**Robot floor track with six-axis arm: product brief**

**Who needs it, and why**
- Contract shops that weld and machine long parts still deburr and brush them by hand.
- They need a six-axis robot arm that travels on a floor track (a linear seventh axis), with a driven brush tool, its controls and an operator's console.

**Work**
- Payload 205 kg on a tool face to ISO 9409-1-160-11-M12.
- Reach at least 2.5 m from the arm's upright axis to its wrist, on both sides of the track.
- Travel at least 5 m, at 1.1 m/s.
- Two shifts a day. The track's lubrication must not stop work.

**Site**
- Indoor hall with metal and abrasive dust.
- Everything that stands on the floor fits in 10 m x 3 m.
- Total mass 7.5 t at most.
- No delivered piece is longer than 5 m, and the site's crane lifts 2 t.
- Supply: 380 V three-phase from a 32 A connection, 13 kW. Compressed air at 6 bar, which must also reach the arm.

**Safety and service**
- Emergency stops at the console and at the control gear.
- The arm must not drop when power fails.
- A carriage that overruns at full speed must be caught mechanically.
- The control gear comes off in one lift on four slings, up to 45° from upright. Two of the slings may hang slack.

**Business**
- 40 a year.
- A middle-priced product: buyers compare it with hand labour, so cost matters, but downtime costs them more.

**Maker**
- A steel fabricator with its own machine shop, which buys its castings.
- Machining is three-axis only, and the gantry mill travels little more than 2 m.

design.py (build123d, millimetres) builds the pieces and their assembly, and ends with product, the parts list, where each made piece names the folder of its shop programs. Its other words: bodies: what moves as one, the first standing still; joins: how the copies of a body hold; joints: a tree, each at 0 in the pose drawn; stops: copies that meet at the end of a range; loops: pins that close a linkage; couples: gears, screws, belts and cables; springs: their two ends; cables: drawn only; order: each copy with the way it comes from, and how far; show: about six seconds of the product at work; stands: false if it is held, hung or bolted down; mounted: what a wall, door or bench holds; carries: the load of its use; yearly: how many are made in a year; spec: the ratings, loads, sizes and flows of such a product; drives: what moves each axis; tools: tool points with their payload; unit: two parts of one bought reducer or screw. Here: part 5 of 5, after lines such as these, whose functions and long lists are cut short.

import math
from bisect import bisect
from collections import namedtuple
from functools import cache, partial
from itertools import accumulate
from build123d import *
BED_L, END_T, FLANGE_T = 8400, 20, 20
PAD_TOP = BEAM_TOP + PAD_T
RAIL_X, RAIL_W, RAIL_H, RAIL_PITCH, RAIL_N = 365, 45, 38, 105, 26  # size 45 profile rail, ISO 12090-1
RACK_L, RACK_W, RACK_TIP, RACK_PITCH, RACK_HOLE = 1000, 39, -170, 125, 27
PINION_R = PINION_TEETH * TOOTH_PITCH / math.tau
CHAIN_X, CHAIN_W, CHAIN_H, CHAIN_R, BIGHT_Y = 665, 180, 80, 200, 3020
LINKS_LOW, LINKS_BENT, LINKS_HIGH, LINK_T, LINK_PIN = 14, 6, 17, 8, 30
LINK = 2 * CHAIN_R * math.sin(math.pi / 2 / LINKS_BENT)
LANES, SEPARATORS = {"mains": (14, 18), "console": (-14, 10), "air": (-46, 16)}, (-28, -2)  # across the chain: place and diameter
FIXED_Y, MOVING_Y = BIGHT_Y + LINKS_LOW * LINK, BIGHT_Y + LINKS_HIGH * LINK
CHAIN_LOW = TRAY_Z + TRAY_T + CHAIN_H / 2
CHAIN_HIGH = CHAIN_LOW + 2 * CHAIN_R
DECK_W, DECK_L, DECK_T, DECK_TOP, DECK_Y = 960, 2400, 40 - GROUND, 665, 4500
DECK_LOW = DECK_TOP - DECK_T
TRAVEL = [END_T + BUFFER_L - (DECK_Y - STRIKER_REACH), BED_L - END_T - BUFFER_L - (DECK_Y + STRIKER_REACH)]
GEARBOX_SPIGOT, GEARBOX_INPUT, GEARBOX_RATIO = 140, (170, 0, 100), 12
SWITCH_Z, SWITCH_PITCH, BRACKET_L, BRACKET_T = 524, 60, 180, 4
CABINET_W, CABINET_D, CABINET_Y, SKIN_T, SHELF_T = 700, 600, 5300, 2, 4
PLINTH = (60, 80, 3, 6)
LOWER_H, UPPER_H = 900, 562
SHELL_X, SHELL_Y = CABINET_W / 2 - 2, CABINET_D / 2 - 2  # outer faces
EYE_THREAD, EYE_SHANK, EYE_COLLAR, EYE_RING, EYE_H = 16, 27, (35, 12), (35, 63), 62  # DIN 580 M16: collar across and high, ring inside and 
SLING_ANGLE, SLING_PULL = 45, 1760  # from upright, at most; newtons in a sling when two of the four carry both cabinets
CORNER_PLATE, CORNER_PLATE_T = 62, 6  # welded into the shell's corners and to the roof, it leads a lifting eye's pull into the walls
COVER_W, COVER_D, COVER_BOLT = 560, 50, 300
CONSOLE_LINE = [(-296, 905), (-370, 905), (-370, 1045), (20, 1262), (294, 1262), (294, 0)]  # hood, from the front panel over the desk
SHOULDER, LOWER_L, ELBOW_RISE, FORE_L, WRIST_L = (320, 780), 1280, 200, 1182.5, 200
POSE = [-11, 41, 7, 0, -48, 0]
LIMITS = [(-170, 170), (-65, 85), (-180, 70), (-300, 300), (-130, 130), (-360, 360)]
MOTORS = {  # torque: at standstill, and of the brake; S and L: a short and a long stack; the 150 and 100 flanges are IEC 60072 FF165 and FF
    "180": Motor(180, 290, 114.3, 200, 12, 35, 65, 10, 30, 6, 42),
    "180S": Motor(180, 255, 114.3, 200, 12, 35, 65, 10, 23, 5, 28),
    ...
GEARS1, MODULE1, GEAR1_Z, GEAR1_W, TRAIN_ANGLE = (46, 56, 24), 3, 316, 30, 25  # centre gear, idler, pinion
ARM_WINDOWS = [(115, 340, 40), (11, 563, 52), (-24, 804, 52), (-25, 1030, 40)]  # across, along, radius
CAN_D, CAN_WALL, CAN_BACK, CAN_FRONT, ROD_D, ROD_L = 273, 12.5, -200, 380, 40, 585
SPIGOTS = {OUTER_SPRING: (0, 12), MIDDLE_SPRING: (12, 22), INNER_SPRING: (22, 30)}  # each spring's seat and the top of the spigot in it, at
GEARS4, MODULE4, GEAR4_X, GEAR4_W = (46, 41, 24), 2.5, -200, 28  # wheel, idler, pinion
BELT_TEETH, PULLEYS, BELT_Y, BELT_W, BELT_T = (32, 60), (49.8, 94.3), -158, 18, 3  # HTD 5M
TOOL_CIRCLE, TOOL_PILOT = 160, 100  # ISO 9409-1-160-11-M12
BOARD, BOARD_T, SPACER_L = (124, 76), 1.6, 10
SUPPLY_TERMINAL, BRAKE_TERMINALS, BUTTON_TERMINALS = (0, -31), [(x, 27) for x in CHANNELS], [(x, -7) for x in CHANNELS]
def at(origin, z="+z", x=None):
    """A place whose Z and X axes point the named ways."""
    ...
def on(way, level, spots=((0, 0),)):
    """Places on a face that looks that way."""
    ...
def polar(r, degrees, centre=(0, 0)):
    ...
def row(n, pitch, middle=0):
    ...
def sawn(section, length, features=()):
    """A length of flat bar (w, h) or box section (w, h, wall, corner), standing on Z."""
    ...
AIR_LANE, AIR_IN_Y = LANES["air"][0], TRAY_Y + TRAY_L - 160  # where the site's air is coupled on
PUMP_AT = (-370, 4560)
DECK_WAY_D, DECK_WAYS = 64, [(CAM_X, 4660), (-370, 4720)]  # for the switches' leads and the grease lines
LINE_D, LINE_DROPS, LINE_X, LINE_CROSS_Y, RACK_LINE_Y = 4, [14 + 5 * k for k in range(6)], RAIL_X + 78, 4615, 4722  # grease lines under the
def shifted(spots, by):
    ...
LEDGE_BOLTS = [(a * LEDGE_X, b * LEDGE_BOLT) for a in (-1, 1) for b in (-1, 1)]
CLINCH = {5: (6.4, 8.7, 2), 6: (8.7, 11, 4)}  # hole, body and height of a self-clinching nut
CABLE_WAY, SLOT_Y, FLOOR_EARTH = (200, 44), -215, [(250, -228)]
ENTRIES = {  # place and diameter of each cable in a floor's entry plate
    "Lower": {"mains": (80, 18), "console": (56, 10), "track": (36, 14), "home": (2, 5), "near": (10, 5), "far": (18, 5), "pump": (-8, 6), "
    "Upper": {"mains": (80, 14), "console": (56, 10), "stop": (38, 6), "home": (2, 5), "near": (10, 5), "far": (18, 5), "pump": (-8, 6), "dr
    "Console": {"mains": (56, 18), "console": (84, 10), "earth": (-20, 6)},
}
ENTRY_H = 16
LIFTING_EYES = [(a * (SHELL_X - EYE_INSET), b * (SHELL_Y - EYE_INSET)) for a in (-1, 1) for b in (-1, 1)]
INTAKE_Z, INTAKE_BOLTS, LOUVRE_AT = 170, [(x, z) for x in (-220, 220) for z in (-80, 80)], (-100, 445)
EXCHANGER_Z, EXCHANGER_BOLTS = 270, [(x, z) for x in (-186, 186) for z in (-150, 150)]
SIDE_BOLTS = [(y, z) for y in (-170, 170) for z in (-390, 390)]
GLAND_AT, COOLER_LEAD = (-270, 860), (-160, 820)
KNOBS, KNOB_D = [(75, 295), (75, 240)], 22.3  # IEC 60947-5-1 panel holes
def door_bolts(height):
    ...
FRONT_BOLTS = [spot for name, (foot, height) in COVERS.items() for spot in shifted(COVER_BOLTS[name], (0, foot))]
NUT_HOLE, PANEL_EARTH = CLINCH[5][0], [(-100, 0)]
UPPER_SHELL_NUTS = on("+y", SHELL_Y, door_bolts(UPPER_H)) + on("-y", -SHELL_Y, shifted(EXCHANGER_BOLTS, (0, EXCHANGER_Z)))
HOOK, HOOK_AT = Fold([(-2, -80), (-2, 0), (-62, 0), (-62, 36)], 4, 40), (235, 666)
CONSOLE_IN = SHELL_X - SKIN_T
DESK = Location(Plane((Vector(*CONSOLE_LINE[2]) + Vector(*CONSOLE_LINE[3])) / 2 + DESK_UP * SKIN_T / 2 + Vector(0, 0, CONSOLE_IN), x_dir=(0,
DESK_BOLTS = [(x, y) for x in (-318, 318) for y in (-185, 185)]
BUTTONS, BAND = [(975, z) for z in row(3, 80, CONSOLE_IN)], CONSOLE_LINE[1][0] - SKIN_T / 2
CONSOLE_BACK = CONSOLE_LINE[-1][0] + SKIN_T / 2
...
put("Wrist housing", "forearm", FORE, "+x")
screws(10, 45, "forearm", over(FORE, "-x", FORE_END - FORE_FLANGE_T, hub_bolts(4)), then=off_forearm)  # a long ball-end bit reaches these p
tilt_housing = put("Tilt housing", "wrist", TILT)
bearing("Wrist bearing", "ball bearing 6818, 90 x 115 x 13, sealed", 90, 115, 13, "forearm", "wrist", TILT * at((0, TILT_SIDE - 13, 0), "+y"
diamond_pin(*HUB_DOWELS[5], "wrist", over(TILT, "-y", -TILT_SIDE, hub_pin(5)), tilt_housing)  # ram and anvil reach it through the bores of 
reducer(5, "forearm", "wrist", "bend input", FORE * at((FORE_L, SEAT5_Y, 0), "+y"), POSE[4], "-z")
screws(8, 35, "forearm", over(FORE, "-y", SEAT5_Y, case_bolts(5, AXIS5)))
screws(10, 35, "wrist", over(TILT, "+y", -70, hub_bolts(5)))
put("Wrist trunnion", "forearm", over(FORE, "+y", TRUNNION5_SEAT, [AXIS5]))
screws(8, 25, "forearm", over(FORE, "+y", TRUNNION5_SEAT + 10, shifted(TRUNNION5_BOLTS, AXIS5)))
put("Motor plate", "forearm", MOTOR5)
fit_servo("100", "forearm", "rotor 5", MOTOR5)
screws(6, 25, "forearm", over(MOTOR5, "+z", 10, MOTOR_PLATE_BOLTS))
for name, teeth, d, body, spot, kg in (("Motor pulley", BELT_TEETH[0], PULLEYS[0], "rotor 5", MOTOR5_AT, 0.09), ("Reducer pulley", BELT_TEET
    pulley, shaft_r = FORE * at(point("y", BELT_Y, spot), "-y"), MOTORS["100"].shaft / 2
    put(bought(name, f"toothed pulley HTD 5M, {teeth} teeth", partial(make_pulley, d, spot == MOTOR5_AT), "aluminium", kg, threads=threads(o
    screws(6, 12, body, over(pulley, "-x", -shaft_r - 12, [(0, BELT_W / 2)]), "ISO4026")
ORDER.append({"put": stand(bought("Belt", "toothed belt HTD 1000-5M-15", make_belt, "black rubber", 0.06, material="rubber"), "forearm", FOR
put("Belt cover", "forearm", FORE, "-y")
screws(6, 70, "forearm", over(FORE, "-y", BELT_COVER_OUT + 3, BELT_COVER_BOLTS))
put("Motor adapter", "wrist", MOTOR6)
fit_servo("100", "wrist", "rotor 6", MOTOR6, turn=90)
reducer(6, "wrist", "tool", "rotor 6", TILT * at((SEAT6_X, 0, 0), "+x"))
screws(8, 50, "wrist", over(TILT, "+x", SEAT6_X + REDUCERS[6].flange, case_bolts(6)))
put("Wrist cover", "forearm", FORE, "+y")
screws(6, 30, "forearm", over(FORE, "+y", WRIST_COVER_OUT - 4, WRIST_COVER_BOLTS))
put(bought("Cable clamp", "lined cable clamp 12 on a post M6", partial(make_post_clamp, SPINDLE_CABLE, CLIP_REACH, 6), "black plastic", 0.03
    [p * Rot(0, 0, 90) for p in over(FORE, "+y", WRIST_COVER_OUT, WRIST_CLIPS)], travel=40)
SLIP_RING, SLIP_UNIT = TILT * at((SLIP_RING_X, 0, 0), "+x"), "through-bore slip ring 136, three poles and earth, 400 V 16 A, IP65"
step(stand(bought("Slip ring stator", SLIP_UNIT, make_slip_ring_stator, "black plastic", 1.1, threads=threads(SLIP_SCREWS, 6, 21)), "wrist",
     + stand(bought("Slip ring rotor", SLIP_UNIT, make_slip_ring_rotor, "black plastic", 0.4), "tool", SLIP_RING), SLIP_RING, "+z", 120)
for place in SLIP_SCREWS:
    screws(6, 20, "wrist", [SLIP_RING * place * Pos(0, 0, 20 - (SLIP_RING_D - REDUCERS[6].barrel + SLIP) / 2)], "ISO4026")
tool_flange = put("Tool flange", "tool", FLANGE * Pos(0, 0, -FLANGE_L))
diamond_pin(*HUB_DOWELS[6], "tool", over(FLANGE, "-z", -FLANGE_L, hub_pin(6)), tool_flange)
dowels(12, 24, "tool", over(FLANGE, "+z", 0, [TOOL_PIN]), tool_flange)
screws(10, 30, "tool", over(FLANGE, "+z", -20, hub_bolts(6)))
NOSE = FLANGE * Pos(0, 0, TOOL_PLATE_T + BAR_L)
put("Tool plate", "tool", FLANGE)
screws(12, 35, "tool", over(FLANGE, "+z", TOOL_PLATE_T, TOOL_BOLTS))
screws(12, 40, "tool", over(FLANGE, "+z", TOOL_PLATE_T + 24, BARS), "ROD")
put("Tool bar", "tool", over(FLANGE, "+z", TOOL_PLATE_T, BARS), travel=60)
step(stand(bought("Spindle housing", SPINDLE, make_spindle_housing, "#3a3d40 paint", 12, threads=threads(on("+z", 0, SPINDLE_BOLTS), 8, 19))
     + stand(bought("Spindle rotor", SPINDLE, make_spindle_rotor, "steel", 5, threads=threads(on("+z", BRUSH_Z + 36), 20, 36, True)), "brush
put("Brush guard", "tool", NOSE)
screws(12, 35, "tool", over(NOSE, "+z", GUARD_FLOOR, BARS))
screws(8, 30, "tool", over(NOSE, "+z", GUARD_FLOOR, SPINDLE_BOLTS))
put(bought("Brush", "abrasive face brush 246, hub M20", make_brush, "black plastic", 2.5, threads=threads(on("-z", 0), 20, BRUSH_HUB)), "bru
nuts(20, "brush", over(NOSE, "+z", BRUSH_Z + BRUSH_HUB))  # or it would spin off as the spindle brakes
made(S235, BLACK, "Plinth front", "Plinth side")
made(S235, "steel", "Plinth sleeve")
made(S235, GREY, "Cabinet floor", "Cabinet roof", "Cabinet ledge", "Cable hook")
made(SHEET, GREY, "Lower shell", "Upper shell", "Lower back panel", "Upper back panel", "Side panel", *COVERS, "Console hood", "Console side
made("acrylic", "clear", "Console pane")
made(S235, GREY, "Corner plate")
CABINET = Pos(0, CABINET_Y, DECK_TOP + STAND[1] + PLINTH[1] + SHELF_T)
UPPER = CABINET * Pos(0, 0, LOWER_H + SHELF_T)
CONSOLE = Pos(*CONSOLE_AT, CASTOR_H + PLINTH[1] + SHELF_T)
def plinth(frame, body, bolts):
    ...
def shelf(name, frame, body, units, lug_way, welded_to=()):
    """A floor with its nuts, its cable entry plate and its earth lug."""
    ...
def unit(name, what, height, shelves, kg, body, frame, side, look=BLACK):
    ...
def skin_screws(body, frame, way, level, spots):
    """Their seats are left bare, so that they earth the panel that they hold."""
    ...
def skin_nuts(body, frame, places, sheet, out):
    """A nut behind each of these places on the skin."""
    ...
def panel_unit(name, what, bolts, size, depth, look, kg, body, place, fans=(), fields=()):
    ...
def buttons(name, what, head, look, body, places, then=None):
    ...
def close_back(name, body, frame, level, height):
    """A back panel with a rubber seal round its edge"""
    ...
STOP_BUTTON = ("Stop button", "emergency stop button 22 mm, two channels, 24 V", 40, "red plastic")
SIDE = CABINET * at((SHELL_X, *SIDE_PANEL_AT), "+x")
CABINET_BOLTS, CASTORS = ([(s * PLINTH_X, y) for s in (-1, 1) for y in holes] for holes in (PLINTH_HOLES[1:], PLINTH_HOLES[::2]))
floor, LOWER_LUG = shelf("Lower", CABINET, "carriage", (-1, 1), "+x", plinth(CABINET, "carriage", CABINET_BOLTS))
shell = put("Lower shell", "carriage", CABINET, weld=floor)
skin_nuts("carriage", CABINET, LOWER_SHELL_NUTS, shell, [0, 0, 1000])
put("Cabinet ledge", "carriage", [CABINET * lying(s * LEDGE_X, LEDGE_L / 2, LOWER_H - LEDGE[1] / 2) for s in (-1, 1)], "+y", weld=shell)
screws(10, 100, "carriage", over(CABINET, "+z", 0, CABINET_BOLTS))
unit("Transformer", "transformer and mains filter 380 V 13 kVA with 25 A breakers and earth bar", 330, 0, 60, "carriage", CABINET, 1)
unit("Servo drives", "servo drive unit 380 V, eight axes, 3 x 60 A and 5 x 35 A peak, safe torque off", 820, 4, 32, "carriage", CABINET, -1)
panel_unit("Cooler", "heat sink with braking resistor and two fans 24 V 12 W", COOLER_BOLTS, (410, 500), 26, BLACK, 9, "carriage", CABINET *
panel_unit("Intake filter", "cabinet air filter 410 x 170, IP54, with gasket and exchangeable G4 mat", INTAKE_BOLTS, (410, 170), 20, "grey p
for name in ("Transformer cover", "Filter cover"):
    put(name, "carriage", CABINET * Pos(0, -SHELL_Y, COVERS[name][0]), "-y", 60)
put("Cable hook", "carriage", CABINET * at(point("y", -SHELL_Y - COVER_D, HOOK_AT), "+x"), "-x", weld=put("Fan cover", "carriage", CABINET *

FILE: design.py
put(bought("Gland", "cable gland M20 x 1.5", make_gland, "black plastic", 0.01, threads=threads(on("+z", 0), 20, 9, True, 1.5)), "carriage", over(CABINET, "-y", -SHELL_Y, [GLAND_AT]), travel=40)
put(bought("Gland nut", "lock nut M20 x 1.5 for a gland", partial(make_ring, 20, 27, 0, 5), "black plastic", 0.002, threads=threads(on("+z", 5), 20, 5, pitch=1.5)), "carriage", over(CABINET, "+y", SKIN_T - SHELL_Y, [GLAND_AT]), travel=700)
skin_screws("carriage", CABINET, "-y", -SHELL_Y - SKIN_T, FRONT_BOLTS)
begin("side panel")
clinch_nuts(6, "carriage", over(SIDE, "-z", 0, PANEL_EARTH), put("Side panel", "carriage", SIDE))
PANEL_LUG = earth("carriage", *over(SIDE, "-z", -CLINCH[6][2], PANEL_EARTH), 6)
ISOLATOR = "lockable rotary isolator for a 22 mm hole, three poles, 400 V 40 A"
put(bought("Main switch", ISOLATOR, partial(make_button, 36), "black plastic", 0.07, threads=threads(on("+z", 0), 22, 44, True, 1)), "carriage", over(SIDE, "+z", SKIN_T, KNOBS[1:]), travel=70)
put(bought("Main switch block", "contact block of a " + ISOLATOR, make_isolator_block, "grey plastic", 0.15, threads=threads(on("-z", 0), 22, 44, pitch=1)), "carriage", over(SIDE, "-z", 0, KNOBS[1:]), travel=70)
buttons(*STOP_BUTTON, "carriage", over(SIDE, "+z", SKIN_T, KNOBS[:1]))
finish(SIDE, "+z", 100)
skin_screws("carriage", SIDE, "+z", SKIN_T, SIDE_BOLTS)
begin("control cabinet")
floor, UPPER_LUG = shelf("Upper", UPPER, "carriage", (-1, 1), "-x")
shell = put("Upper shell", "carriage", UPPER, weld=floor)
skin_nuts("carriage", UPPER, UPPER_SHELL_NUTS, shell, [0, 0, 700])
corner_plates = put("Corner plate", "carriage", over(UPPER, "+z", UPPER_H - CORNER_PLATE_T, LIFTING_EYES), travel=40, weld=shell)
put("Cabinet roof", "carriage", UPPER * Pos(0, 0, UPPER_H), weld=shell + corner_plates)
finish(WORLD, "+z", 300)
screws(8, 16, "carriage", over(UPPER, "+z", 0, LEDGE_BOLTS))
# The eyes lift both cabinets together. Each ring is held in line with its sling while its nut is tightened on thread locker
EYE_PLACES = [UPPER * Pos(x, y, UPPER_H + SHELF_T) * Rot(0, 0, math.degrees(math.atan2(y, x))) for x, y in LIFTING_EYES]
lifting_eyes = put(bought("Lifting eye", f"eye bolt DIN 580 M{EYE_THREAD}", make_eye_bolt, "zinc steel", 0.28, threads=threads(on("+z", 0), EYE_THREAD, EYE_SHANK, True)), "carriage", EYE_PLACES, travel=40)
nuts(EYE_THREAD, "carriage", over(UPPER, "-z", UPPER_H - CORNER_PLATE_T, LIFTING_EYES), by_the_back(UPPER))
put(bought("Louvre filter", "G4 filter mat 200 x 170 in a self-adhesive frame", partial(sawn, (200, 170), 8), "grey plastic", 0.08), "carriage", over(UPPER, "-x", SHELL_X - SKIN_T, [LOUVRE_AT]), travel=20, then=by_the_back(UPPER), glue=shell)
unit("Motion computer", "robot motion computer with I/O, 24 V 150 W", 420, 3, 12, "carriage", UPPER, -1)
unit("Safety unit", "safety board with two contactors, stop timer, two brake relays and 24 V 20 A supply", 300, 2, 8, "carriage", UPPER, 1)
panel_unit("Heat exchanger", "air-to-air heat exchanger 24 V 40 W", EXCHANGER_BOLTS, (350, 356), 90, GREY, 7, "carriage", UPPER * at((0, -SHELL_Y, EXCHANGER_Z), "-y"))
close_back("Lower back panel", "carriage", CABINET, SHELL_Y, LOWER_H)
close_back("Upper back panel", "carriage", UPPER, SHELL_Y, UPPER_H)

HOOD_PLACE, FRONT_PLACE = CONSOLE * at((-CONSOLE_IN, 0, 0), "+x"), CONSOLE * lying(0, CONSOLE_LINE[0][0], 0)
begin("console")
floor, CONSOLE_LUG = shelf("Console", CONSOLE, "bed", (-1,), "+y", plinth(CONSOLE, "bed", CASTORS))
hood = put("Console hood", "bed", HOOD_PLACE, "+y", weld=floor)
front = put("Console front", "bed", FRONT_PLACE, weld=floor)
skin_nuts("bed", HOOD_PLACE, HOOD_NUTS, hood, [800, 0, 0])
skin_nuts("bed", FRONT_PLACE, CONSOLE_FRONT_NUTS, front, [800, 0, 0])
put("Console side", "bed", HOOD_PLACE * Pos(0, 0, -SKIN_T), "-z", weld=hood + front)
INLET = HOOD_PLACE * Pos(*INLET_AT, 2 * CONSOLE_IN + SKIN_T)
begin("inlet side")
inlet_side = put("Console inlet side", "bed", HOOD_PLACE * Pos(0, 0, 2 * CONSOLE_IN), weld=hood + front)
skin_nuts("bed", INLET, on("+z", 0, INLET_BOLTS), inlet_side, None)
finish(HOOD_PLACE, "+z", 300)
panel_unit("Supply inlet", "CEE inlet 400 V 32 A, five poles, with lockable isolator, IP44", INLET_BOLTS, (96, 160), 90, "grey plastic", 1.2, "bed", INLET)
put("Console pane", "bed", FRONT_PLACE * Pos(*WINDOW_AT, SKIN_T))
skin_screws("bed", FRONT_PLACE, "+z", SKIN_T + PANE_T, shifted(PANE_BOLTS, WINDOW_AT))
put(bought("Castor", "bolt-hole castor 80 with brake", make_castor, "grey plastic", 0.6, threads=threads(on("+z", 0), 10, 19)), "bed", over(CONSOLE, "+z", -SHELF_T - PLINTH[1], CASTORS), "-z", 60)
screws(10, 100, "bed", over(CONSOLE, "+z", 0, CASTORS), travel=140, then=by_the_back(CONSOLE))
panel_unit("Filter fan", "filter fan 230 V 20 W", FILTER_BOLTS, (125, 150), 12, GREY, 0.8, "bed", FRONT_PLACE * Pos(*FILTER_AT, SKIN_T), fields=[(-50, 50, z - 4, z + 4) for z in row(8, 16)])
buttons("Push button", "push button 22 mm, 24 V", 24, "grey plastic", "bed", over(HOOD_PLACE, "-x", BAND, BUTTONS[:2]), lambda _: [[0, 700, -400]])
buttons(*STOP_BUTTON, "bed", over(HOOD_PLACE, "-x", BAND, BUTTONS[2:]), lambda _: [[0, 700, -400]])
panel_unit("Touch panel", "operator panel with screen and keys, 24 V 30 W", DESK_BOLTS, (560, 320), 12, "#3a3d40 plastic", 5, "bed", HOOD_PLACE * DESK, fields=[(-250, 70, -110, 110), (120, 250, -80, 80)])
unit("Console computer", "industrial computer rack 230 V 300 W, with the mains terminals, 32 A breaker and earth bar", 830, 4, 22, "bed", CONSOLE, -1)
put("Lower back panel", "bed", CONSOLE * at((0, CONSOLE_BACK, 0), "+y", "-x"))
skin_screws("bed", CONSOLE, "+y", CONSOLE_BACK + SKIN_T, door_bolts(LOWER_H))
finish(WORLD, "+x", 800)

@cache
def shape(name):
    return MAKERS[name]()


def copies(name):
    return [place * shape(name) for place in PLACES[name]]


if __name__ == "__main__":
    assembly = Compound(children=[
        *copies("Floor plate"),  # Floor plate
        *copies("Beam"),  # Beam
        *copies("Cross member"),  # Cross member
        *copies("Section flange"),  # Section flange
        *copies("Foot plate"),  # Foot plate
        *copies("Gusset"),  # Gusset
        *copies("Rail pad"),  # Rail pad
        *copies("Strip post"),  # Strip post
        *copies("Middle rail pad"),  # Middle rail pad
        *copies("Near rack pad"),  # Near rack pad
        *copies("Second rack pad"),  # Second rack pad
        *copies("Dowel 16x40"),  # Dowel 16x40
        *copies("Far rail pad"),  # Far rail pad
        *copies("Third rack pad"),  # Third rack pad
        *copies("Far rack pad"),  # Far rack pad
        *copies("Earth lug"),  # Earth lug
        *copies("Toothed washer"),  # Toothed washer
        *copies("Cap screw M6x12"),  # Cap screw M6x12
        *copies("Washer M20"),  # Washer M20
        *copies("Bolt M20x70"),  # Bolt M20x70
        *copies("Nut M20"),  # Nut M20
        *copies("Nut M24"),  # Nut M24
        *copies("Bolt M24x90"),  # Bolt M24x90
        *copies("Stud M20x100"),  # Stud M20x100
        *copies("Rail"),  # Rail
        *copies("Cap screw M12x35"),  # Cap screw M12x35
        *copies("Rail band"),  # Rail band
        *copies("Rack"),  # Rack
        *copies("Cap screw M8x45"),  # Cap screw M8x45
        *copies("Dowel 8x50"),  # Dowel 8x50
        *copies("Limit flag"),  # Limit flag
        *copies("Cap screw M6x25"),  # Cap screw M6x25
        *copies("Cover strip"),  # Cover strip
        *copies("Button screw M8x16"),  # Button screw M8x16
        *copies("Runner block"),  # Runner block
        *copies("End plate"),  # End plate
        *copies("Washer M16"),  # Washer M16
        *copies("Bolt M16x45"),  # Bolt M16x45
        *copies("Buffer"),  # Buffer
        *copies("Tray support"),  # Tray support
        *copies("Chain tray"),  # Chain tray
        *copies("Button screw M6x10"),  # Button screw M6x10
        *copies("Chain end"),  # Chain end
        *copies("Moving chain end"),  # Moving chain end
        *copies("Inner link"),  # Inner link
        *copies("Outer link"),  # Outer link
        *copies("Cap screw M6x20"),  # Cap screw M6x20
        *copies("Nut M6"),  # Nut M6
        *copies("Air coupling"),  # Air coupling
        *copies("Nut M8"),  # Nut M8
        *copies("Riser"),  # Riser
        *copies("Dowel 12x24"),  # Dowel 12x24
        *copies("Deck"),  # Deck
        *copies("Striker"),  # Striker
        *copies("Cap screw M16x50"),  # Cap screw M16x50
        *copies("Deck grommet"),  # Deck grommet
        *copies("Line clip"),  # Line clip
        *copies("Guard end"),  # Guard end
        *copies("Pinion guard"),  # Pinion guard
        *copies("Cap screw M8x16"),  # Cap screw M8x16
        *copies("Sensor bracket"),  # Sensor bracket
        *copies("Cap screw M8x20"),  # Cap screw M8x20
        *copies("Proximity sensor"),  # Proximity sensor
        *copies("Cap screw M12x170"),  # Cap screw M12x170
        *copies("Cabinet stand"),  # Cabinet stand
        *copies("Arm adapter"),  # Arm adapter
        *copies("Cap screw M16x60"),  # Cap screw M16x60
        *copies("Chain driver"),  # Chain driver
        *copies("Cap screw M6x16"),  # Cap screw M6x16
        *copies("Grease pump"),  # Grease pump
        *copies("Gearbox case"),  # Gearbox case
        *copies("Gearbox output"),  # Gearbox output
        *copies("Gearbox input"),  # Gearbox input
        *copies("Drive plate"),  # Drive plate
        *copies("Track pinion"),  # Track pinion
        *copies("Track pinion retainer"),  # Track pinion retainer
        *copies("Bolt M16x30"),  # Bolt M16x30
        *copies("Track motor housing"),  # Track motor housing
        *copies("Track motor rotor"),  # Track motor rotor
        *copies("Track motor front bearing"),  # Track motor front bearing
        *copies("Track motor stator"),  # Track motor stator
        *copies("Track motor brake"),  # Track motor brake
        *copies("Track motor rear bearing"),  # Track motor rear bearing
        *copies("Track motor encoder"),  # Track motor encoder
        *copies("Track motor shaft seal"),  # Track motor shaft seal
        *copies("Push block"),  # Push block
        *copies("Cap screw M10x45"),  # Cap screw M10x45
        *copies("Nut M10"),  # Nut M10
        *copies("Bolt M10x45"),  # Bolt M10x45
        *copies("Dowel 12x40"),  # Dowel 12x40
        *copies("Diamond pin 12x40"),  # Diamond pin 12x40
        *copies("Turntable"),  # Turntable
        *copies("Shoulder frame"),  # Shoulder frame
        *copies("Reducer 1 input"),  # Reducer 1 input
        *copies("Reducer 1 output"),  # Reducer 1 output
        *copies("Reducer 1 case"),  # Reducer 1 case
        *copies("Reducer 1 main bearing"),  # Reducer 1 main bearing
        *copies("Reducer 1 lip seal"),  # Reducer 1 lip seal
        *copies("Cap screw M12x50"),  # Cap screw M12x50
        *copies("Swing sleeve"),  # Swing sleeve
        *copies("Stop dog"),  # Stop dog
        *copies("Cap screw M20x70"),  # Cap screw M20x70
        *copies("Oil plug"),  # Oil plug
        *copies("Stop pin"),  # Stop pin
        *copies("Stop damper 50"),  # Stop damper 50
        *copies("Cap screw M10x40"),  # Cap screw M10x40
        *copies("Arm base"),  # Arm base
        *copies("Set screw M10x20"),  # Set screw M10x20
        *copies("Washer M24"),  # Washer M24
        *copies("Bolt M24x65"),  # Bolt M24x65
        *copies("Plug plate"),  # Plug plate
        *copies("Power connector"),  # Power connector
        *copies("Cap screw M4x10"),  # Cap screw M4x10
        *copies("Signal plug"),  # Signal plug
        *copies("Base plug"),  # Base plug
        *copies("Release button"),  # Release button
        *copies("Air union"),  # Air union
        *copies("Spacer"),  # Spacer
        *copies("Brake board"),  # Brake board
        *copies("Cap screw M3x6"),  # Cap screw M3x6
        *copies("Centre gear"),  # Centre gear
        *copies("Idler pin"),  # Idler pin
        *copies("Idler gear"),  # Idler gear
        *copies("Idler bearing inner ring"),  # Idler bearing inner ring
        *copies("Idler bearing outer ring"),  # Idler bearing outer ring
        *copies("Gear retainer"),  # Gear retainer
        *copies("Cap screw M10x20"),  # Cap screw M10x20
        *copies("Dowel 8x24"),  # Dowel 8x24
        *copies("Diamond pin 8x24"),  # Diamond pin 8x24
        *copies("Swing gear case"),  # Swing gear case
        *copies("Swing seal"),  # Swing seal
        *copies("Cap screw M10x90"),  # Cap screw M10x90
        *copies("Motor 180 housing"),  # Motor 180 housing
        *copies("Motor 180 rotor"),  # Motor 180 rotor
        *copies("Motor 180 front bearing"),  # Motor 180 front bearing
        *copies("Motor 180 stator"),  # Motor 180 stator
        *copies("Motor 180 brake"),  # Motor 180 brake
        *copies("Motor 180 rear bearing"),  # Motor 180 rear bearing
        *copies("Motor 180 encoder"),  # Motor 180 encoder
        *copies("Motor 180 shaft seal"),  # Motor 180 shaft seal
        *copies("Swing pinion"),  # Swing pinion
        *copies("Set screw M8x12"),  # Set screw M8x12
        *copies("Harness clamp"),  # Harness clamp
        *copies("Reducer 2 input"),  # Reducer 2 input
        *copies("Reducer 2 output"),  # Reducer 2 output
        *copies("Reducer 2 case"),  # Reducer 2 case
        *copies("Reducer 2 main bearing"),  # Reducer 2 main bearing
        *copies("Reducer 2 lip seal"),  # Reducer 2 lip seal
        *copies("Cap screw M16x55"),  # Cap screw M16x55
        *copies("Lower arm"),  # Lower arm
        *copies("Elbow stop pin"),  # Elbow stop pin
        *copies("Stop damper 40"),  # Stop damper 40
        *copies("Rod eye"),  # Rod eye
        *copies("Eye bearing inner ring"),  # Eye bearing inner ring
        *copies("Eye bearing outer ring"),  # Eye bearing outer ring
        *copies("Crank pin"),  # Crank pin
        *copies("Cap screw M12x40"),  # Cap screw M12x40
        *copies("Grease nipple"),  # Grease nipple
        *copies("Harness grommet"),  # Harness grommet
        *copies("Window grommet"),  # Window grommet
        *copies("Stud M20x70"),  # Stud M20x70
        *copies("Cap screw M16x65"),  # Cap screw M16x65
        *copies("Cradle foot"),  # Cradle foot
        *copies("Cradle horn"),  # Cradle horn
        *copies("Cap screw M20x80"),  # Cap screw M20x80
        *copies("Balancer can"),  # Balancer can
        *copies("Balancer front cap"),  # Balancer front cap
        *copies("Flanged bush"),  # Flanged bush
        *copies("Rod wiper"),  # Rod wiper
        *copies("Pivot bush"),  # Pivot bush
        *copies("Outer spring"),  # Outer spring
        *copies("Middle spring"),  # Middle spring
        *copies("Inner spring"),  # Inner spring
        *copies("Balancer rod"),  # Balancer rod
        *copies("Spring plate"),  # Spring plate
        *copies("Guide band"),  # Guide band
        *copies("Cap screw M20x60"),  # Cap screw M20x60
        *copies("Balancer rear cap"),  # Balancer rear cap
        *copies("Balancer pivot"),  # Balancer pivot
        *copies("Cap screw M10x35"),  # Cap screw M10x35
        *copies("Elbow housing"),  # Elbow housing
        *copies("Reducer 3 input"),  # Reducer 3 input
        *copies("Reducer 3 output"),  # Reducer 3 output
        *copies("Reducer 3 case"),  # Reducer 3 case
        *copies("Reducer 3 main bearing"),  # Reducer 3 main bearing
        *copies("Reducer 3 lip seal"),  # Reducer 3 lip seal
        *copies("Cap screw M12x45"),  # Cap screw M12x45
        *copies("Stop segment"),  # Stop segment
        *copies("Cap screw M12x80"),  # Cap screw M12x80
        *copies("Shoulder cover"),  # Shoulder cover
        *copies("Button screw M6x16"),  # Button screw M6x16
        *copies("Elbow cover"),  # Elbow cover
        *copies("Motor 150L housing"),  # Motor 150L housing
        *copies("Motor 150L rotor"),  # Motor 150L rotor
        *copies("Motor 150L front bearing"),  # Motor 150L front bearing
        *copies("Motor 150L stator"),  # Motor 150L stator
        *copies("Motor 150L brake"),  # Motor 150L brake
        *copies("Motor 150L rear bearing"),  # Motor 150L rear bearing
        *copies("Motor 150L encoder"),  # Motor 150L encoder
        *copies("Motor 150L shaft seal"),  # Motor 150L shaft seal
        *copies("Cap screw M10x30"),  # Cap screw M10x30
        *copies("Reducer 4 input"),  # Reducer 4 input
        *copies("Reducer 4 output"),  # Reducer 4 output
        *copies("Reducer 4 case"),  # Reducer 4 case
        *copies("Reducer 4 main bearing"),  # Reducer 4 main bearing
        *copies("Reducer 4 lip seal"),  # Reducer 4 lip seal
        *copies("Drive tube"),  # Drive tube
        *copies("Roll gear case"),  # Roll gear case
        *copies("Tube seal"),  # Tube seal
        *copies("Motor 150 housing"),  # Motor 150 housing
        *copies("Motor 150 rotor"),  # Motor 150 rotor
        *copies("Motor 150 front bearing"),  # Motor 150 front bearing
        *copies("Motor 150 stator"),  # Motor 150 stator
        *copies("Motor 150 brake"),  # Motor 150 brake
        *copies("Motor 150 rear bearing"),  # Motor 150 rear bearing
        *copies("Motor 150 encoder"),  # Motor 150 encoder
        *copies("Motor 150 shaft seal"),  # Motor 150 shaft seal
        *copies("Tube bearing inner ring"),  # Tube bearing inner ring
        *copies("Tube bearing outer ring"),  # Tube bearing outer ring
        *copies("Bearing retainer"),  # Bearing retainer
        *copies("Roll wheel"),  # Roll wheel
        *copies("Roll idler"),  # Roll idler
        *copies("Roll pinion"),  # Roll pinion
        *copies("Bolt M10x20"),  # Bolt M10x20
        *copies("Dowel 6x16"),  # Dowel 6x16
        *copies("Diamond pin 6x16"),  # Diamond pin 6x16
        *copies("Roll gear cap"),  # Roll gear cap
        *copies("Roll seal"),  # Roll seal
        *copies("Sleeve seal"),  # Sleeve seal
        *copies("Sleeve collar"),  # Sleeve collar
        *copies("Roll sleeve"),  # Roll sleeve
        *copies("Harness clamp 32"),  # Harness clamp 32
        *copies("Harness clamp 24"),  # Harness clamp 24
        *copies("Hose bracket"),  # Hose bracket
        *copies("Forearm"),  # Forearm
        *copies("Centring ring"),  # Centring ring
        *copies("Wrist housing"),  # Wrist housing
        *copies("Tilt housing"),  # Tilt housing
        *copies("Wrist bearing inner ring"),  # Wrist bearing inner ring
        *copies("Wrist bearing outer ring"),  # Wrist bearing outer ring
        *copies("Reducer 5 input"),  # Reducer 5 input
        *copies("Reducer 5 output"),  # Reducer 5 output
        *copies("Reducer 5 case"),  # Reducer 5 case
        *copies("Reducer 5 main bearing"),  # Reducer 5 main bearing
        *copies("Reducer 5 lip seal"),  # Reducer 5 lip seal
        *copies("Cap screw M8x35"),  # Cap screw M8x35
        *copies("Wrist trunnion"),  # Wrist trunnion
        *copies("Cap screw M8x25"),  # Cap screw M8x25
        *copies("Motor plate"),  # Motor plate
        *copies("Motor 100 housing"),  # Motor 100 housing
        *copies("Motor 100 rotor"),  # Motor 100 rotor
        *copies("Motor 100 front bearing"),  # Motor 100 front bearing
        *copies("Motor 100 stator"),  # Motor 100 stator
        *copies("Motor 100 brake"),  # Motor 100 brake
        *copies("Motor 100 rear bearing"),  # Motor 100 rear bearing
        *copies("Motor 100 encoder"),  # Motor 100 encoder
        *copies("Motor 100 shaft seal"),  # Motor 100 shaft seal
        *copies("Motor pulley"),  # Motor pulley
        *copies("Set screw M6x12"),  # Set screw M6x12
        *copies("Reducer pulley"),  # Reducer pulley
        *copies("Belt"),  # Belt
        *copies("Belt cover"),  # Belt cover
        *copies("Cap screw M6x70"),  # Cap screw M6x70
        *copies("Motor adapter"),  # Motor adapter
        *copies("Reducer 6 input"),  # Reducer 6 input
        *copies("Reducer 6 output"),  # Reducer 6 output
        *copies("Reducer 6 case"),  # Reducer 6 case
        *copies("Reducer 6 main bearing"),  # Reducer 6 main bearing
        *copies("Reducer 6 lip seal"),  # Reducer 6 lip seal
        *copies("Cap screw M8x50"),  # Cap screw M8x50
        *copies("Wrist cover"),  # Wrist cover
        *copies("Cap screw M6x30"),  # Cap screw M6x30
        *copies("Cable clamp"),  # Cable clamp
        *copies("Slip ring stator"),  # Slip ring stator
        *copies("Slip ring rotor"),  # Slip ring rotor
        *copies("Set screw M6x20"),  # Set screw M6x20
        *copies("Tool flange"),  # Tool flange
        *copies("Tool plate"),  # Tool plate
        *copies("Stud M12x40"),  # Stud M12x40
        *copies("Tool bar"),  # Tool bar
        *copies("Spindle housing"),  # Spindle housing
        *copies("Spindle rotor"),  # Spindle rotor
        *copies("Brush guard"),  # Brush guard
        *copies("Cap screw M8x30"),  # Cap screw M8x30
        *copies("Brush"),  # Brush
        *copies("Plinth side"),  # Plinth side
        *copies("Plinth front"),  # Plinth front
        *copies("Plinth sleeve"),  # Plinth sleeve
        *copies("Cabinet floor"),  # Cabinet floor
        *copies("Clinch nut M6"),  # Clinch nut M6
        *copies("Lower cable grommet"),  # Lower cable grommet
        *copies("Cap screw M6x10"),  # Cap screw M6x10
        *copies("Lower shell"),  # Lower shell
        *copies("Clinch nut M5"),  # Clinch nut M5
        *copies("Cabinet ledge"),  # Cabinet ledge
        *copies("Cap screw M10x100"),  # Cap screw M10x100
        *copies("Transformer"),  # Transformer
        *copies("Servo drives"),  # Servo drives
        *copies("Cooler"),  # Cooler
        *copies("Button screw M5x10"),  # Button screw M5x10
        *copies("Intake filter"),  # Intake filter
        *copies("Transformer cover"),  # Transformer cover
        *copies("Filter cover"),  # Filter cover
        *copies("Fan cover"),  # Fan cover
        *copies("Cable hook"),  # Cable hook
        *copies("Gland"),  # Gland
        *copies("Gland nut"),  # Gland nut
        *copies("Side panel"),  # Side panel
        *copies("Cap screw M6x6"),  # Cap screw M6x6
        *copies("Main switch"),  # Main switch
        *copies("Main switch block"),  # Main switch block
        *copies("Stop button"),  # Stop button
        *copies("Button ring"),  # Button ring
        *copies("Upper cable grommet"),  # Upper cable grommet
        *copies("Upper shell"),  # Upper shell
        *copies("Corner plate"),  # Corner plate
        *copies("Cabinet roof"),  # Cabinet roof
        *copies("Lifting eye"),  # Lifting eye
        *copies("Nut M16"),  # Nut M16
        *copies("Louvre filter"),  # Louvre filter
        *copies("Motion computer"),  # Motion computer
        *copies("Safety unit"),  # Safety unit
        *copies("Heat exchanger"),  # Heat exchanger
        *copies("Lower back panel"),  # Lower back panel
        *copies("Lower back panel seal"),  # Lower back panel seal
        *copies("Upper back panel"),  # Upper back panel
        *copies("Upper back panel seal"),  # Upper back panel seal
        *copies("Console cable grommet"),  # Console cable grommet
        *copies("Console hood"),  # Console hood
        *copies("Console front"),  # Console front
        *copies("Console side"),  # Console side
        *copies("Console inlet side"),  # Console inlet side
        *copies("Supply inlet"),  # Supply inlet
        *copies("Console pane"),  # Console pane
        *copies("Castor"),  # Castor
        *copies("Filter fan"),  # Filter fan
        *copies("Push button"),  # Push button
        *copies("Touch panel"),  # Touch panel
        *copies("Console computer"),  # Console computer
    ])


# ================================================================== how it moves
def hinge(name, parent, child, frame, axis="+z", limits=None):
    return {"name": name, "type": "hinge", "on": parent, "moves": child, "at": tuple(frame.position), "axis": way_of(frame, axis), **({"range": limits} if limits else {})}


# Axes 1 to 3 meet their padded stop pins 1 to 2 degrees beyond each end of their ranges
LINKS = ["carriage", "turret", "lower arm", "elbow", "forearm", "wrist", "tool"]
AXES = [hinge(f"axis {k + 1}", LINKS[k], LINKS[k + 1], frame, axis, [v - POSE[k] for v in LIMITS[k]])
        for k, (frame, axis) in enumerate(((TURRET, "+z"), (LOWER, "+y"), (ELBOW, "+y"), (FORE, "+x"), (TILT, "+y"), (FLANGE, "+z")))]


def geared(axis, follower):
    return {"follows": follower, "drive": f"axis {axis}", "ratio": RATIOS[axis], "between": REDUCER_COPIES[axis][:2], "unit": True}


EFFICIENCY = 0.85
FIRST_STAGE = {1: GEARS1[0] / GEARS1[2], 4: GEARS4[0] / GEARS4[2], 5: BELT_TEETH[1] / BELT_TEETH[0]}


def drive(joint, rotor, gearing, peak, speed):
    """Rated: what the motor holds at standstill through its gearing; toward top speed its power is the limit. Peak: what the reducer bears."""
    motor, names = SERVO_COPIES[rotor]
    return {"joint": joint, "by": names[:2], "rated": motor.torque * gearing * EFFICIENCY // 10 * 10, "peak": peak, "speed": speed, "brake": True}


def arm_drive(axis, peak, speed):
    return drive(f"axis {axis}", f"rotor {axis}", RATIOS[axis] * FIRST_STAGE.get(axis, 1), peak, speed)


def bend(pivot, shift=0):
    """The angle at a pivot of the energy chain when its bight has rolled on by so many links."""
    return 180 / LINKS_BENT * max(0, min(1, LINKS_BENT / 2 + 0.5 - abs(pivot + shift - LINKS_LOW - LINKS_BENT / 2)))


CHAIN_HINGES = [{**hinge(f"chain {k + 1}", f"link {k}" if k else "bed", f"link {k + 1}", Pos(CHAIN_X, *pivot), "-x", [-1 - bend(k), 180 / LINKS_BENT + 1 - bend(k)]), "limp": True}
                for k, pivot in enumerate(PIVOTS[:-1])]

# The work: run to the start, brush along a long workpiece beside the track, swing over to the other side, come home. Bight shift, axes 1 to 6, brush.
CYCLE = [(0, 0, 0, 0, 0, 0, 0, 0), (-7, -75, -12, -8, 0, 20, 0, 0), (7, -79, -2, -26, 0, 26, 200, 2160), (3, 92, -30, -10, 80, 70, -120, 2160), (0, 0, 0, 0, 0, 0, 0, 2160)]
SECONDS = [1.4, 2.8, 1.8, 1]
ROLLING = [k for k in range(len(CHAIN_HINGES)) if k % 4 or any(bend(k, shift) for shift in range(min(CYCLE)[0], max(CYCLE)[0] + 1))]
SHOW = []
for here, there, seconds in zip(CYCLE, CYCLE[1:], SECONDS):
    count = abs(there[0] - here[0])
    for k in range(1, count + 1):
        shift, *angles = (a + (b - a) * k / count for a, b in zip(here, there))
        SHOW.append({"move": {"track": 2 * LINK * shift, **dict(zip([axis["name"] for axis in AXES] + ["brush"], angles)), **{f"chain {p + 1}": bend(p, shift) - bend(p) for p in ROLLING}}, "seconds": seconds / count, "steady": True})


# ================================================================== cables
def via(body, frame, *spots):
    """Stations of a cable: x, y, z and its direction there."""
    return [(body, (frame * Pos(x, y, z)).position, Vector(way_of(frame, way)).normalized()) for x, y, z, way in spots]


def cable(d, stations, colour="black"):
    return {"d": d, "finish": f"{colour} rubber", "through": [[body, tuple(spot), tuple(way)] for body, spot, way in stations]}


def backward(stations):
    return [(body, spot, -way) for body, spot, way in stations[::-1]]


def strand(stations, r, degrees):
    """One cable of a round bundle, beside its middle line."""
    side, out = Vector(0, 0, 1), []
    for (_, _, last), (body, spot, way) in zip(stations[:1] + stations, stations):
        side = (side - (last + way) * (side.dot(way) / (1 + last.dot(way)))).normalized()
        u, v = polar(r, degrees)
        out.append((body, spot + side * u + way.cross(side) * v, way))
    return out


ORANGE, PALE, EARTH = "#d8542f", "#c9cbcc", "#8fb82a"
on_bed, riding, in_cabinet, in_console = partial(via, "bed", WORLD), partial(via, "carriage", WORLD), partial(via, "carriage", CABINET), partial(via, "bed", CONSOLE)
at_elbow, in_forearm, at_wrist = partial(via, "elbow", ELBOW), partial(via, "forearm", FORE), partial(via, "wrist", TILT)
at_power, on_board = partial(via, "carriage", POWER), partial(via, "carriage", BOARD_PLACE)
STOREY = LOWER_H + SHELF_T


def slot(name, *floors):
    """Up through the entry plates in the cabinet's floors."""
    return in_cabinet(*[(ENTRIES[floor][name][0], SLOT_Y, (floor == "Upper") * STOREY + z, "+z") for floor in floors or ("Lower", "Upper") for z in (-60, ENTRY_H)])


def into_unit(x, z, r):
    return in_cabinet((x, -185 - 0.6 * r, z - 0.8 * r, (0, 0.2, 1)), (x, -185, z, (0, 1, 0.5)))


def to_safety_unit(lane, x):
    return slot(lane) + into_unit(x, STOREY + 150, 40)


def into_motor(body, place, size):
    _, face, z = motor_plug(MOTORS[size])
    return via(body, place, (face, 0, z, "+x"))


def from_plug(name, inside=False, off=(0, 0)):
    return via("carriage", PLUG_PLATE * Pos(*PLUGS[name]), (*off, *((PLUG_PLATE_T - 18, "-z") if inside else (PLUG_PLATE_T + 70, "+z"))))


def from_lug(lug):
    return via(*lug, (*LUG_END, "+x"))


def trunk(s):
    """From the console along the tray and through the chain onto the deck, s beside the middle."""
    x = CHAIN_X + s
    return (in_console((-15, -120 + s, 207, (1, -0.3, -0.6)), (70 - s, SLOT_Y, 40, "-z"), (70 - s, SLOT_Y, -50, "-z"))
            + on_bed((1130, 8455 - s, 16, "-x"), (900, 8455 - s, 16, "-x"), (x, 8340, 90, "-y"), (x, 8100, 84, "-y"), (x, FIXED_Y + 380, 84, "-y"), (x, FIXED_Y + 120, CHAIN_LOW, "-y"))
            + [station for k, place in enumerate(LINK_PLACES) for station in via(f"link {k + 1}", place, (s, 0, 0, "+y"))]
            + riding((x, 4990, CHAIN_HIGH, "+y"), (610 + s, 5120 + s, 640, (-1, 0.2, 1.3)), (420, 5125 + s, 720, (-1, 0, 0.1))))


def in_arm(k, r, reach):
    """Strand k of the arm's harness, from its plug through the hollow first axis, and on through the lower arm."""
    (x0, z0, _), (x1, z1, _) = ARM_WINDOWS[::3]
    middle = (via("carriage", BASE, (-400, -20, 48, "+x"), (-110, 0, 36, "+x"), (0, 0, 135, "+z"))
              + via("turret", TURRET, (0, 0, 410, "+z"), (CLAMP_SEAT[0], 0, CLAMP_SEAT[2] + 14, "+z"), (70, 10, 860, (0.6, 0, 1)))
              + via("lower arm", LOWER, (-25, -10, 225, (0.8, -0.1, 0.6)), (x0, -150, z0, "-y"), (x0, -212, z0, "-y"), (95, -292, 430, (-0.2, 0, 1)),
                    (x1, ARM_CLAMP_Y - CLAMP_SEAT[1], ARM_CLAMP_AT[1] + 14, "+z"), (x1, WINDOW_Y, z1, (0, 1, 0.6)), (-160, 40, z1, (-1, 0.35, 0.35))))
    plug = at_power((POWER_LANES[k], 6, -POWER_BACK, "-z")) if k < 6 else from_plug(("spindle", "air")[k - 6], True)
    return plug + strand(middle, r, 360 * k / 7)[:reach]


def in_clamp(clamp, d, degrees):
    """From the loop that takes the swing of axis 3 through a clamp on the elbow."""
    return strand(at_elbow(clamp.bow) + via("elbow", ELBOW * clamp.seat, *[(0, end, clamp.reach, "+y") for end in (-10, 10)]), (clamp.d - d) / 2, degrees)


def to_wrist(k, y, d, degrees):
    """On through the hollow fourth axis."""
    return in_arm(k, 17, None) + in_clamp(WRIST_CLAMP, d, degrees) + at_elbow((-272, y, ELBOW_RISE, "+x")) + in_forearm((270, y, 0, "+x"))


def round_axis5(x, *turns):
    """Stations of a coil about axis 5, from (angle, radius, y, fall)."""
    return [(u, y, v, (math.sin(math.radians(a)), -fall, -math.cos(math.radians(a)))) for a, r, y, fall in turns for u, v in [polar(r, a, (x, 0))]]


def grease_line(k, x, y):
    """From the pump down through the deck, and under it to a runner block."""
    u, v = polar(16, 60 * k, DECK_WAYS[1])
    s, z = math.copysign(1, y - v), DECK_LOW - LINE_DROPS[k]
    across = [(u, v - 24, z, "-y"), (u + 70, LINE_CROSS_Y, z, "+x"), (x, LINE_CROSS_Y, z, "+x")] if x > 0 else [(u, v + 24 * s, z, (0, s, 0))]
    return riding((PUMP_AT[0] + 10 * k - 25, PUMP_AT[1] + 52, DECK_TOP + 45, "+y"), (u, v, DECK_TOP, "-z"), (u, v, z + 24, "-z"), *across,
                  *[(math.copysign(LINE_X, x), along, z, (0, s, 0)) for along in (across[-1][1] + 110 * s, y - 200 * s)], (x + math.copysign(30, x), y - 86 * s, PAD_TOP + 48, (0, s, 0)))


COIL = [(x, -SHELL_Y - COVER_D - 12 - 3 * k, z, (math.cos(math.radians(90 * k + 90)), 0, math.sin(math.radians(90 * k + 90))))
        for k in range(11) for x, z in [polar(115, 90 * k, (HOOK_AT[0] + HOOK.length / 2, HOOK_AT[1] - 102))]]  # the track motor's spare length, on its hook
CABLES = [
    cable(18, trunk(LANES["mains"][0]) + slot("mains", "Lower") + in_cabinet((80, SLOT_Y, 400, "+z"), (SHELL_X - 56, 175, 660, "+x"))),  # mains, to the main switch
    cable(10, trunk(LANES["console"][0]) + to_safety_unit("console", 110)),  # console line and stop circuit
    cable(14, in_cabinet((320, 175, 633, "-z"), (240, 150, 330, "-z"))),  # main switch to transformer
    cable(14, in_cabinet((150, -120, 330, "+z")) + slot("mains", "Upper") + into_unit(120, STOREY + 170, 60)),  # transformer to contactors
    cable(14, backward(slot("drives", "Upper") + into_unit(40, STOREY + 285, 70)) + in_cabinet((-40, -258, 688, "-z"), (-40, -185, 615, "+y"))),  # contactors to drives
    cable(6, in_cabinet((150, 0, STOREY + 300, "+z"), (-15, 0, STOREY + 380, "-x"))),  # 24 V and safety bus to the computer
    cable(6, backward(slot("bus", "Upper") + into_unit(-130, STOREY + 140, 40)) + in_cabinet((-100, -225, 655, "-z"), (-100, -185, 615, "+y"))),  # drive bus
    cable(6, in_cabinet((SHELL_X - 43, 175, 715, "-x")) + slot("stop", "Upper") + into_unit(85, STOREY + 150, 40)),  # cabinet's stop button
    cable(8, in_cabinet((COOLER_LEAD[0], -SHELL_Y, COOLER_LEAD[1], "+y"), (COOLER_LEAD[0], -185, 808, "+y"))),  # braking resistor and fans
    cable(6, in_cabinet((100, -SHELL_Y, STOREY + 285, "+y"), (110, -185, STOREY + 285, "+y"))),  # heat exchanger
    cable(14, backward(into_motor("carriage", TRACK_MOTOR, "180S")) + riding((296, 4596, 862, "+z"), (340, 4780, 940, (0.1, 1, 0.2)), (300, 4935, 1150, "+z")) + in_cabinet(*COIL)
          + riding((200, 4920, 960, "-z"), (120, 5000, 860, (-0.7, 1, 0))) + slot("track", "Lower") + into_unit(-60, 410, 60), ORANGE),  # track motor
    cable(28, at_power((0, 0, POWER_FRONT, "+z")) + riding((-20, 4770, 884, "+y"), (-30, 4975, 832, "+y")) + slot("arm", "Lower") + into_unit(-40, 410, 120)),  # arm power
    cable(12, from_plug("signals") + riding((-250, 4790, 800, "+y"), (-120, 5020, 820, (1, 1, 0.3))) + slot("signals") + into_unit(-80, STOREY + 140, 50)),  # the arm's six encoder pairs and its brake supplies
    cable(SPINDLE_CABLE, from_plug("spindle") + riding((-215, 4640, 900, (-0.4, 1, 1)), (-320, 4900, 1300, "+z"), (-310, 4900, 1760, "+z"))
          + in_cabinet((GLAND_AT[0], -330, GLAND_AT[1], "+y"), (GLAND_AT[0], -280, GLAND_AT[1], "+y"), (-250, -150, 820, (0, 0.4, -1))), ORANGE),  # spindle supply
    *[cable(5, riding((x, y, SWITCH_Z + 22, "+z"), (x + 8 * k - 8, y + 30, 606, "+y"), (x + 8 * k - 8, 4630, 606, "+y"), (x + 8 * k - 8, 4660, 640, "+z"), (x + 8 * k - 8, 4700, 680, "+y"), (x + 8 * k - 8, 4930, 680, "+y"))
            + to_safety_unit(("home", "near", "far")[k], 35 + 14 * k)) for k, (x, y) in enumerate(SENSORS)],
    cable(6, riding((PUMP_AT[0] + 50, PUMP_AT[1], DECK_TOP + 45, "+x"), (-290, 4680, DECK_TOP + 45, "+y"), (-285, 4960, DECK_TOP + 45, (0.3, 1, 0))) + slot("pump") + into_unit(-40, STOREY + 140, 40)),  # grease pump
    *[cable(LINE_D, grease_line(k, x, y), "white") for k, (x, y) in enumerate(BLOCKS)],
    *[cable(5, via("bed", HOOD_PLACE, (BAND + 45, *spot, "+x")) + in_console((-150 + 40 * k, -120, 830, "-z"))) for k, spot in enumerate(BUTTONS)],
    cable(8, via("bed", HOOD_PLACE * DESK, (0, 0, 0, "-z")) + in_console((-100, 0, 830, "-z"))),  # touch panel
    cable(5, via("bed", FRONT_PLACE, (*FILTER_AT, SKIN_T, "-z")) + in_console((-15, -40, 300, "-x"))),  # filter fan
    cable(18, via("bed", INLET, (0, 0, 0, "-z")) + in_console((-15, 140, 207, "-x"))),  # supply inlet to the breaker
    cable(7, from_plug("signals", True) + on_board((70, -10, 62, (-1, -0.4, 0)), (*SUPPLY_TERMINAL, BOARD_T, "-z")), "red"),  # switched and unswitched 24 V, and their return
    *[cable(4, at_power((x, -POWER_CUTOUT[1] / 2 + 0.5, 7 - POWER_BACK, "-y")) + backward(from_plug("signals", True, polar(11, 165 - 30 * k))), "green") for k, x in enumerate(POWER_LANES)],  # encoder pairs 1 to 6, to the signal plug
    *[cable(4, at_power((lane, -10, -POWER_BACK, "-z")) + on_board((x / 2 + 50, -6, 72 + 5 * k, (-1, 0.4, 0)), (x, y, BOARD_T, "-z")), "blue") for k, (lane, (x, y)) in enumerate(zip(POWER_LANES, BRAKE_TERMINALS))],  # brake pairs
    *[cable(3, via("carriage", PLUG_PLATE, (*spot, PLUG_PLATE_T - RELEASE_L, "-z")) + on_board((x - 2, y - 23, 30, "+y"), (x, y, BOARD_T, "-z")), "red") for spot, (x, y) in zip(RELEASE_BUTTONS, BUTTON_TERMINALS)],  # release buttons
    cable(13, in_arm(0, 17, 5) + into_motor("turret", MOTOR1, "180"), PALE),
    cable(13, in_arm(1, 17, 5) + into_motor("turret", MOTOR2, "180"), PALE),
    cable(13, in_arm(2, 17, None) + in_clamp(MOTOR_CLAMP, 13, 180) + into_motor("elbow", MOTOR3, "150L"), PALE),
    cable(13, in_arm(3, 17, None) + in_clamp(MOTOR_CLAMP, 13, 270) + at_elbow((-100, 295, 150, (1, 0.1, 0.8)), (34, 278, ELBOW_RISE, "+x")), PALE),
    cable(9, to_wrist(4, -12, 9, 120) + in_forearm((600, 20, -8, "+x")) + into_motor("forearm", MOTOR5, "100"), PALE),
    # Motor 6: a slack bow under the wrist cover and two loose turns about axis 5 take that axis's swing as bending
    cable(9, to_wrist(5, 0, 9, 210) + in_forearm((660, 15, 24, "+x"), (746, 70, 24, (0.55, 0.8, 0)), (848, 132, 0, "+x"), (1010, 132, -58, "+x"),
                                         *round_axis5(FORE_L, (90, 56, 134, 0), (0, 50, 134, 0), (-90, 43, 134, 0), (180, 33, 131, 0.15), (90, 26, 121, 0.3), (0, 26, 108, 0.3), (-90, 26, 95, 0.3), (180, 26, 82, 0.3)))
          + at_wrist(*round_axis5(0, (42, 27, 69, 0.3), (-25, 29, 60, 0.2), (-90, 30, 56, 0)), (-75, 56, -4, "-x"), (-122, 62, 45, "+z"), (-114, 58, 112, "+z"), (-107, 29, 142, (0.25, -1, 0)), (-100, 0, 112, "-z"))
          + into_motor("wrist", MOTOR6, "100"), PALE),
    # Spindle: clamped along the wrist, a loop for axis 5, then the slip ring across axis 6
    cable(SPINDLE_CABLE, to_wrist(6, 13, SPINDLE_CABLE, 345) + in_forearm((390, 15, 0, "+x"), (460, 85, 0, (0.35, 1, 0)), (575, 160, -60, (1, 0.15, -0.4)), *[(x + end, WRIST_COVER_OUT + CLIP_REACH, z, "+x") for x, z in WRIST_CLIPS for end in (-10, 10)], (1320, 165, -92, "+x"))
          + at_wrist((195, 165, -235, (1, 0, 0.7)), (262, 185, -90, (-0.1, 0.1, 1)), (195, 185, -8, (-1, -0.4, 0.3))) + via("wrist", SLIP_RING, (SLIP_GLAND[0], 0, SLIP_GLAND[1], "-x")), ORANGE),
    cable(SPINDLE_CABLE, via("tool", FLANGE, (*LEAD_HOLE[0], 12 - FLANGE_L, "+z"), (*LEAD_HOLE[0], 70, "+z"), (34, -34, 130, (-1, 1, 0.8))), ORANGE),
    cable(16, in_arm(7, 0, None) + in_clamp(MOTOR_CLAMP, 16, 45) + at_elbow((-130, 305, 100, (1, 0.2, 0.3)), (130, 290, 98, (1, -0.3, 0)), (228, 200, 130, (0.3, -1, 0.8)), (225, 135, 280, (0, -0.4, 1)), (232, 52, 372, (0, -1, 0.15)))
          + via("elbow", AIR_OUT, (0, 35, 17, "-y"))),  # air for tools, 6 bar; hoses and grease lines are drawn without their bores
    cable(16, via("bed", AIR_IN, (0, 35, 17, "+y")) + trunk(AIR_LANE)[6:-2] + riding((564, 5088, 625, (-1, 0.1, 1.3)), (440, 5040, 705, (-1, -0.8, 0.1)), (375, 4880, 700, "-y"), (375, 4660, 690, "-y"), (120, 4570, 720, "-x")) + backward(from_plug("air"))),
    cable(LINE_D, riding((PUMP_AT[0] - 35, PUMP_AT[1] + 52, DECK_TOP + 45, "+y"), (*DECK_WAYS[1], DECK_TOP, "-z"), (*DECK_WAYS[1], 610, "-z"), *[(x, RACK_LINE_Y, DECK_LOW - LINE_DROPS[-1], "+x") for x in (-340, -215)],
                         (RACK_TIP - 4, RACK_LINE_Y, 540, "-z"), (RACK_TIP - 4, RACK_LINE_Y, PAD_TOP + RACK_W + 5, "-z")), "white"),  # grease for rack and pinion
    cable(6, from_lug(LOWER_LUG) + in_cabinet((310, -235, 45, "+z"), (270, -185, 115, "+y")), EARTH),
    cable(6, from_lug(UPPER_LUG) + in_cabinet((165, -252, STOREY + 26, "-x"), (10, -262, STOREY + 50, "-x")) + backward(slot("earth", "Upper")) + in_cabinet((-20, -272, 700, "-z"), (30, -185, 300, "+y")), EARTH),
    cable(6, from_lug(DECK_LUG) + slot("earth", "Lower") + in_cabinet((-20, -245, 70, (1, 0, 0.6)), (30, -185, 110, "+y")), EARTH),
    cable(6, from_lug(PANEL_LUG) + in_cabinet((290, 90, 430, "-x"), (230, 80, 330, "-z")), EARTH),
    cable(6, from_lug(CONSOLE_LUG) + in_console((-15, 40, 100, "-x")), EARTH),
    cable(6, from_lug(BED_LUGS[2]) + on_bed((0, BED_L - END_T - 28, 70, "-z"), (30, BED_L, 10, (1, 1.5, 0)), (300, 8490, 4, "+x"), (1090, 8500, 4, "+x")) + in_console((-20, SLOT_Y, -60, "+z"), (-20, SLOT_Y, 20, "+z"), (-30, -185, 58, (0, 1, 0.3))), EARTH),
    cable(6, from_lug(BED_LUGS[0]) + on_bed((0, BED_L / 2 - 30, 80, "-z"), (0, BED_L / 2, 50, "+y"), (0, BED_L / 2 + 30, 80, "+z")) + backward(from_lug(BED_LUGS[1])), EARTH),  # across the splice
]

product = {
    "name": "Robot floor track (seventh axis) with six-axis arm",
    "yearly": 40,
    "pieces": PIECES,
    "bodies": BODIES,
    "joins": JOINS,

    "joints": [
        {"name": "track", "type": "slide", "on": "bed", "moves": "carriage", "at": [0, DECK_Y, PAD_TOP + RAIL_H], "axis": [0, 1, 0], "range": TRAVEL},
        *AXES,
        hinge("brush", "tool", "brush", NOSE),
        hinge("pinion", "carriage", "pinion", DRIVE), hinge("track rotor", "carriage", "track rotor", TRACK_MOTOR),
        hinge("swing input", "turret", "swing input", TURRET), hinge("idler", "turret", "idler", IDLER), hinge("rotor 1", "turret", "rotor 1", MOTOR1, "-z"),
        hinge("rotor 2", "turret", "rotor 2", MOTOR2), hinge("rotor 3", "elbow", "rotor 3", MOTOR3),
        hinge("drive tube", "elbow", "drive tube", FORE, "+x"), hinge("roll idler", "elbow", "roll idler", ROLL_IDLER, "-z"), hinge("rotor 4", "elbow", "rotor 4", MOTOR4, "-z"),
        hinge("bend input", "forearm", "bend input", TILT, "+y"), hinge("rotor 5", "forearm", "rotor 5", MOTOR5, "-z"), hinge("rotor 6", "wrist", "rotor 6", MOTOR6),
        *CHAIN_HINGES,
        hinge("balancer swing", "turret", "balancer", CAN, "+y"),
        {"name": "balancer stroke", "type": "slide", "on": "balancer", "moves": "balancer rod", "at": tuple(CAN.position), "axis": way_of(CAN, "+z")},
    ],
    "stops": [{"joint": "track", "at": TRAVEL[0], "between": ["Striker-1", "Buffer-1"]}, {"joint": "track", "at": TRAVEL[1], "between": ["Striker-2", "Buffer-3"]}],
    "loops": [{"between": ["balancer rod", "lower arm"], "at": tuple((CAN * Pos(0, 0, BALANCER_L)).position), "axis": way_of(CAN, "+y")},
              {"between": [f"link {len(LINK_PLACES)}", "carriage"], "at": [CHAIN_X, *PIVOTS[-1]], "axis": [1, 0, 0]}],
    "couples": [
        {"follows": "pinion", "drive": "track", "ratio": math.degrees(1 / PINION_R), "between": ["Track pinion-1", "Rack-5"], "unit": True},
        {"follows": "track rotor", "drive": "pinion", "ratio": GEARBOX_RATIO, "between": ["Gearbox input-1", "Gearbox output-1"], "unit": True},
        geared(1, "swing input"), geared(2, "rotor 2"), geared(3, "rotor 3"), geared(4, "drive tube"), geared(5, "bend input"), geared(6, "rotor 6"),
        {"follows": "idler", "drive": "swing input", "ratio": -GEARS1[0] / GEARS1[1], "between": ["Idler gear-1", "Centre gear-1"]},
        {"follows": "rotor 1", "drive": "idler", "ratio": -GEARS1[1] / GEARS1[2], "between": ["Swing pinion-1", "Idler gear-1"]},
        {"follows": "roll idler", "drive": "drive tube", "ratio": -GEARS4[0] / GEARS4[1], "between": ["Roll idler-1", "Roll wheel-1"]},
        {"follows": "rotor 4", "drive": "roll idler", "ratio": -GEARS4[1] / GEARS4[2], "between": ["Roll pinion-1", "Roll idler-1"]},
        {"follows": "rotor 5", "drive": "bend input", "between": ["Motor pulley-1", "Reducer pulley-1"], "belt": "Belt-1"},
    ],
    "springs": [{"copy": copy, "from": ["balancer", tuple((CAN * Pos(0, 0, CAN_FRONT - CAP_PLUG - SPIGOTS[spring][0])).position)],
                 "to": ["balancer rod", tuple((CAN * Pos(0, 0, SPRING_START + SPIGOTS[spring][0])).position)]} for copy, spring in SPRINGS.items()],
    "drives": [
        drive("track", "track rotor", GEARBOX_RATIO * 1000 / PINION_R, 16000, 1100),
        arm_drive(1, 9800, 100), arm_drive(2, 16000, 90), arm_drive(3, 10000, 90), arm_drive(4, 3000, 170), arm_drive(5, 1500, 120), arm_drive(6, 1500, 190),
        {"joint": "brush", "by": ["Spindle housing-1", "Spindle rotor-1"], "rated": 9.5, "peak": 19, "speed": 18000},
    ],
    "tools": [{"on": "Tool flange-1", "at": tuple(FLANGE.position), "payload_kg": 205}],
    # Rails: 380 V three-phase, 20 A, from the console's inlet, isolator and breaker by the mains cable (5 x 6 mm2) to the main switch, transformer and contactors;
    #   540 V DC, 25 A, inside the drive unit; 24 V, 20 A, from the safety unit, for computer, brakes (4.6 A), sensors, pump and fans.
    # Track motor: drive channel 7 (60 A peak), by its orange hybrid cable (4 x 4 mm2, brake pair, encoder pair).
    # Motors 1, 2: channels 1, 2 (60 A peak, 6 mm2, 70 A contacts); motors 3 to 6: channels 3 to 6 (35 A peak, 4 mm2; the wrist's set to 18 A, 1.5 mm2; 40 A contacts);
    #   by the screened arm power cable (19 cores) to the power connector, then one hybrid cable each (4 x 4 mm2 on axes 1 to 4, 4 x 1.5 mm2 in the wrist).
    # Arm encoders (one pair each for supply, position and motor temperature): out of the hybrid cables in the connector's shell, by the six green leads
    #   to the signal plug, and by the signal cable to the motion computer.
    # Arm brakes: two brake relays in series in the safety unit, by the signal cable to the brake board, and by the six blue leads into the hybrid cables.
    #   Unswitched 24 V in the same cable feeds the six release buttons on the base; each opens one brake while it is held, with the drives off.
    # Spindle: channel 8 (set to 14 A), by the orange cable, the base plug and the slip ring. Home and two overtravel sensors: inputs of the safety unit. Grease pump: an output of the computer.
    # Stop buttons on cabinet and console: two channels into the safety unit. Stop category 1: the drives brake all axes and hold them until the brakes
    #   have closed; then, after 1 s at the latest, the unit takes the drives' torque off and drops both contactors.
    # Earth: the supply inlet's lead ends on the console's breaker and earth bar, and the mains cable's fifth core on the transformer's. Console, both cabinets,
    #   side panel, deck and both bed sections have a lead of their own; the arm and its motors are earthed through their cables. The site's fence switch joins the stop circuit.
    # Fans: the cooler's from the drive unit, the heat exchanger's from the safety unit, the console's from its computer rack.
    "cables": CABLES,
    "order": ORDER,
    "show": SHOW,
    "stands": False,
    "mounted": floor_plates + supports,
    "carries": [{"on": ["Tool flange-1"], "newtons": 2010}],
    "spec": {"grams": 6_000_000,
             "loads": [{"on": eye, "newtons": SLING_PULL, "way": way_of(place * Rot(0, -SLING_ANGLE, 0), "+z"), "at": tuple((place * Pos(0, 0, EYE_H - EYE_RING[1] / 2)).position)}
                       for eye, place in zip(lifting_eyes, EYE_PLACES)],
             "volts": 380, "watts": 13000, "mates": [["Tool flange-1", f"PCD {TOOL_CIRCLE}"]]},
}
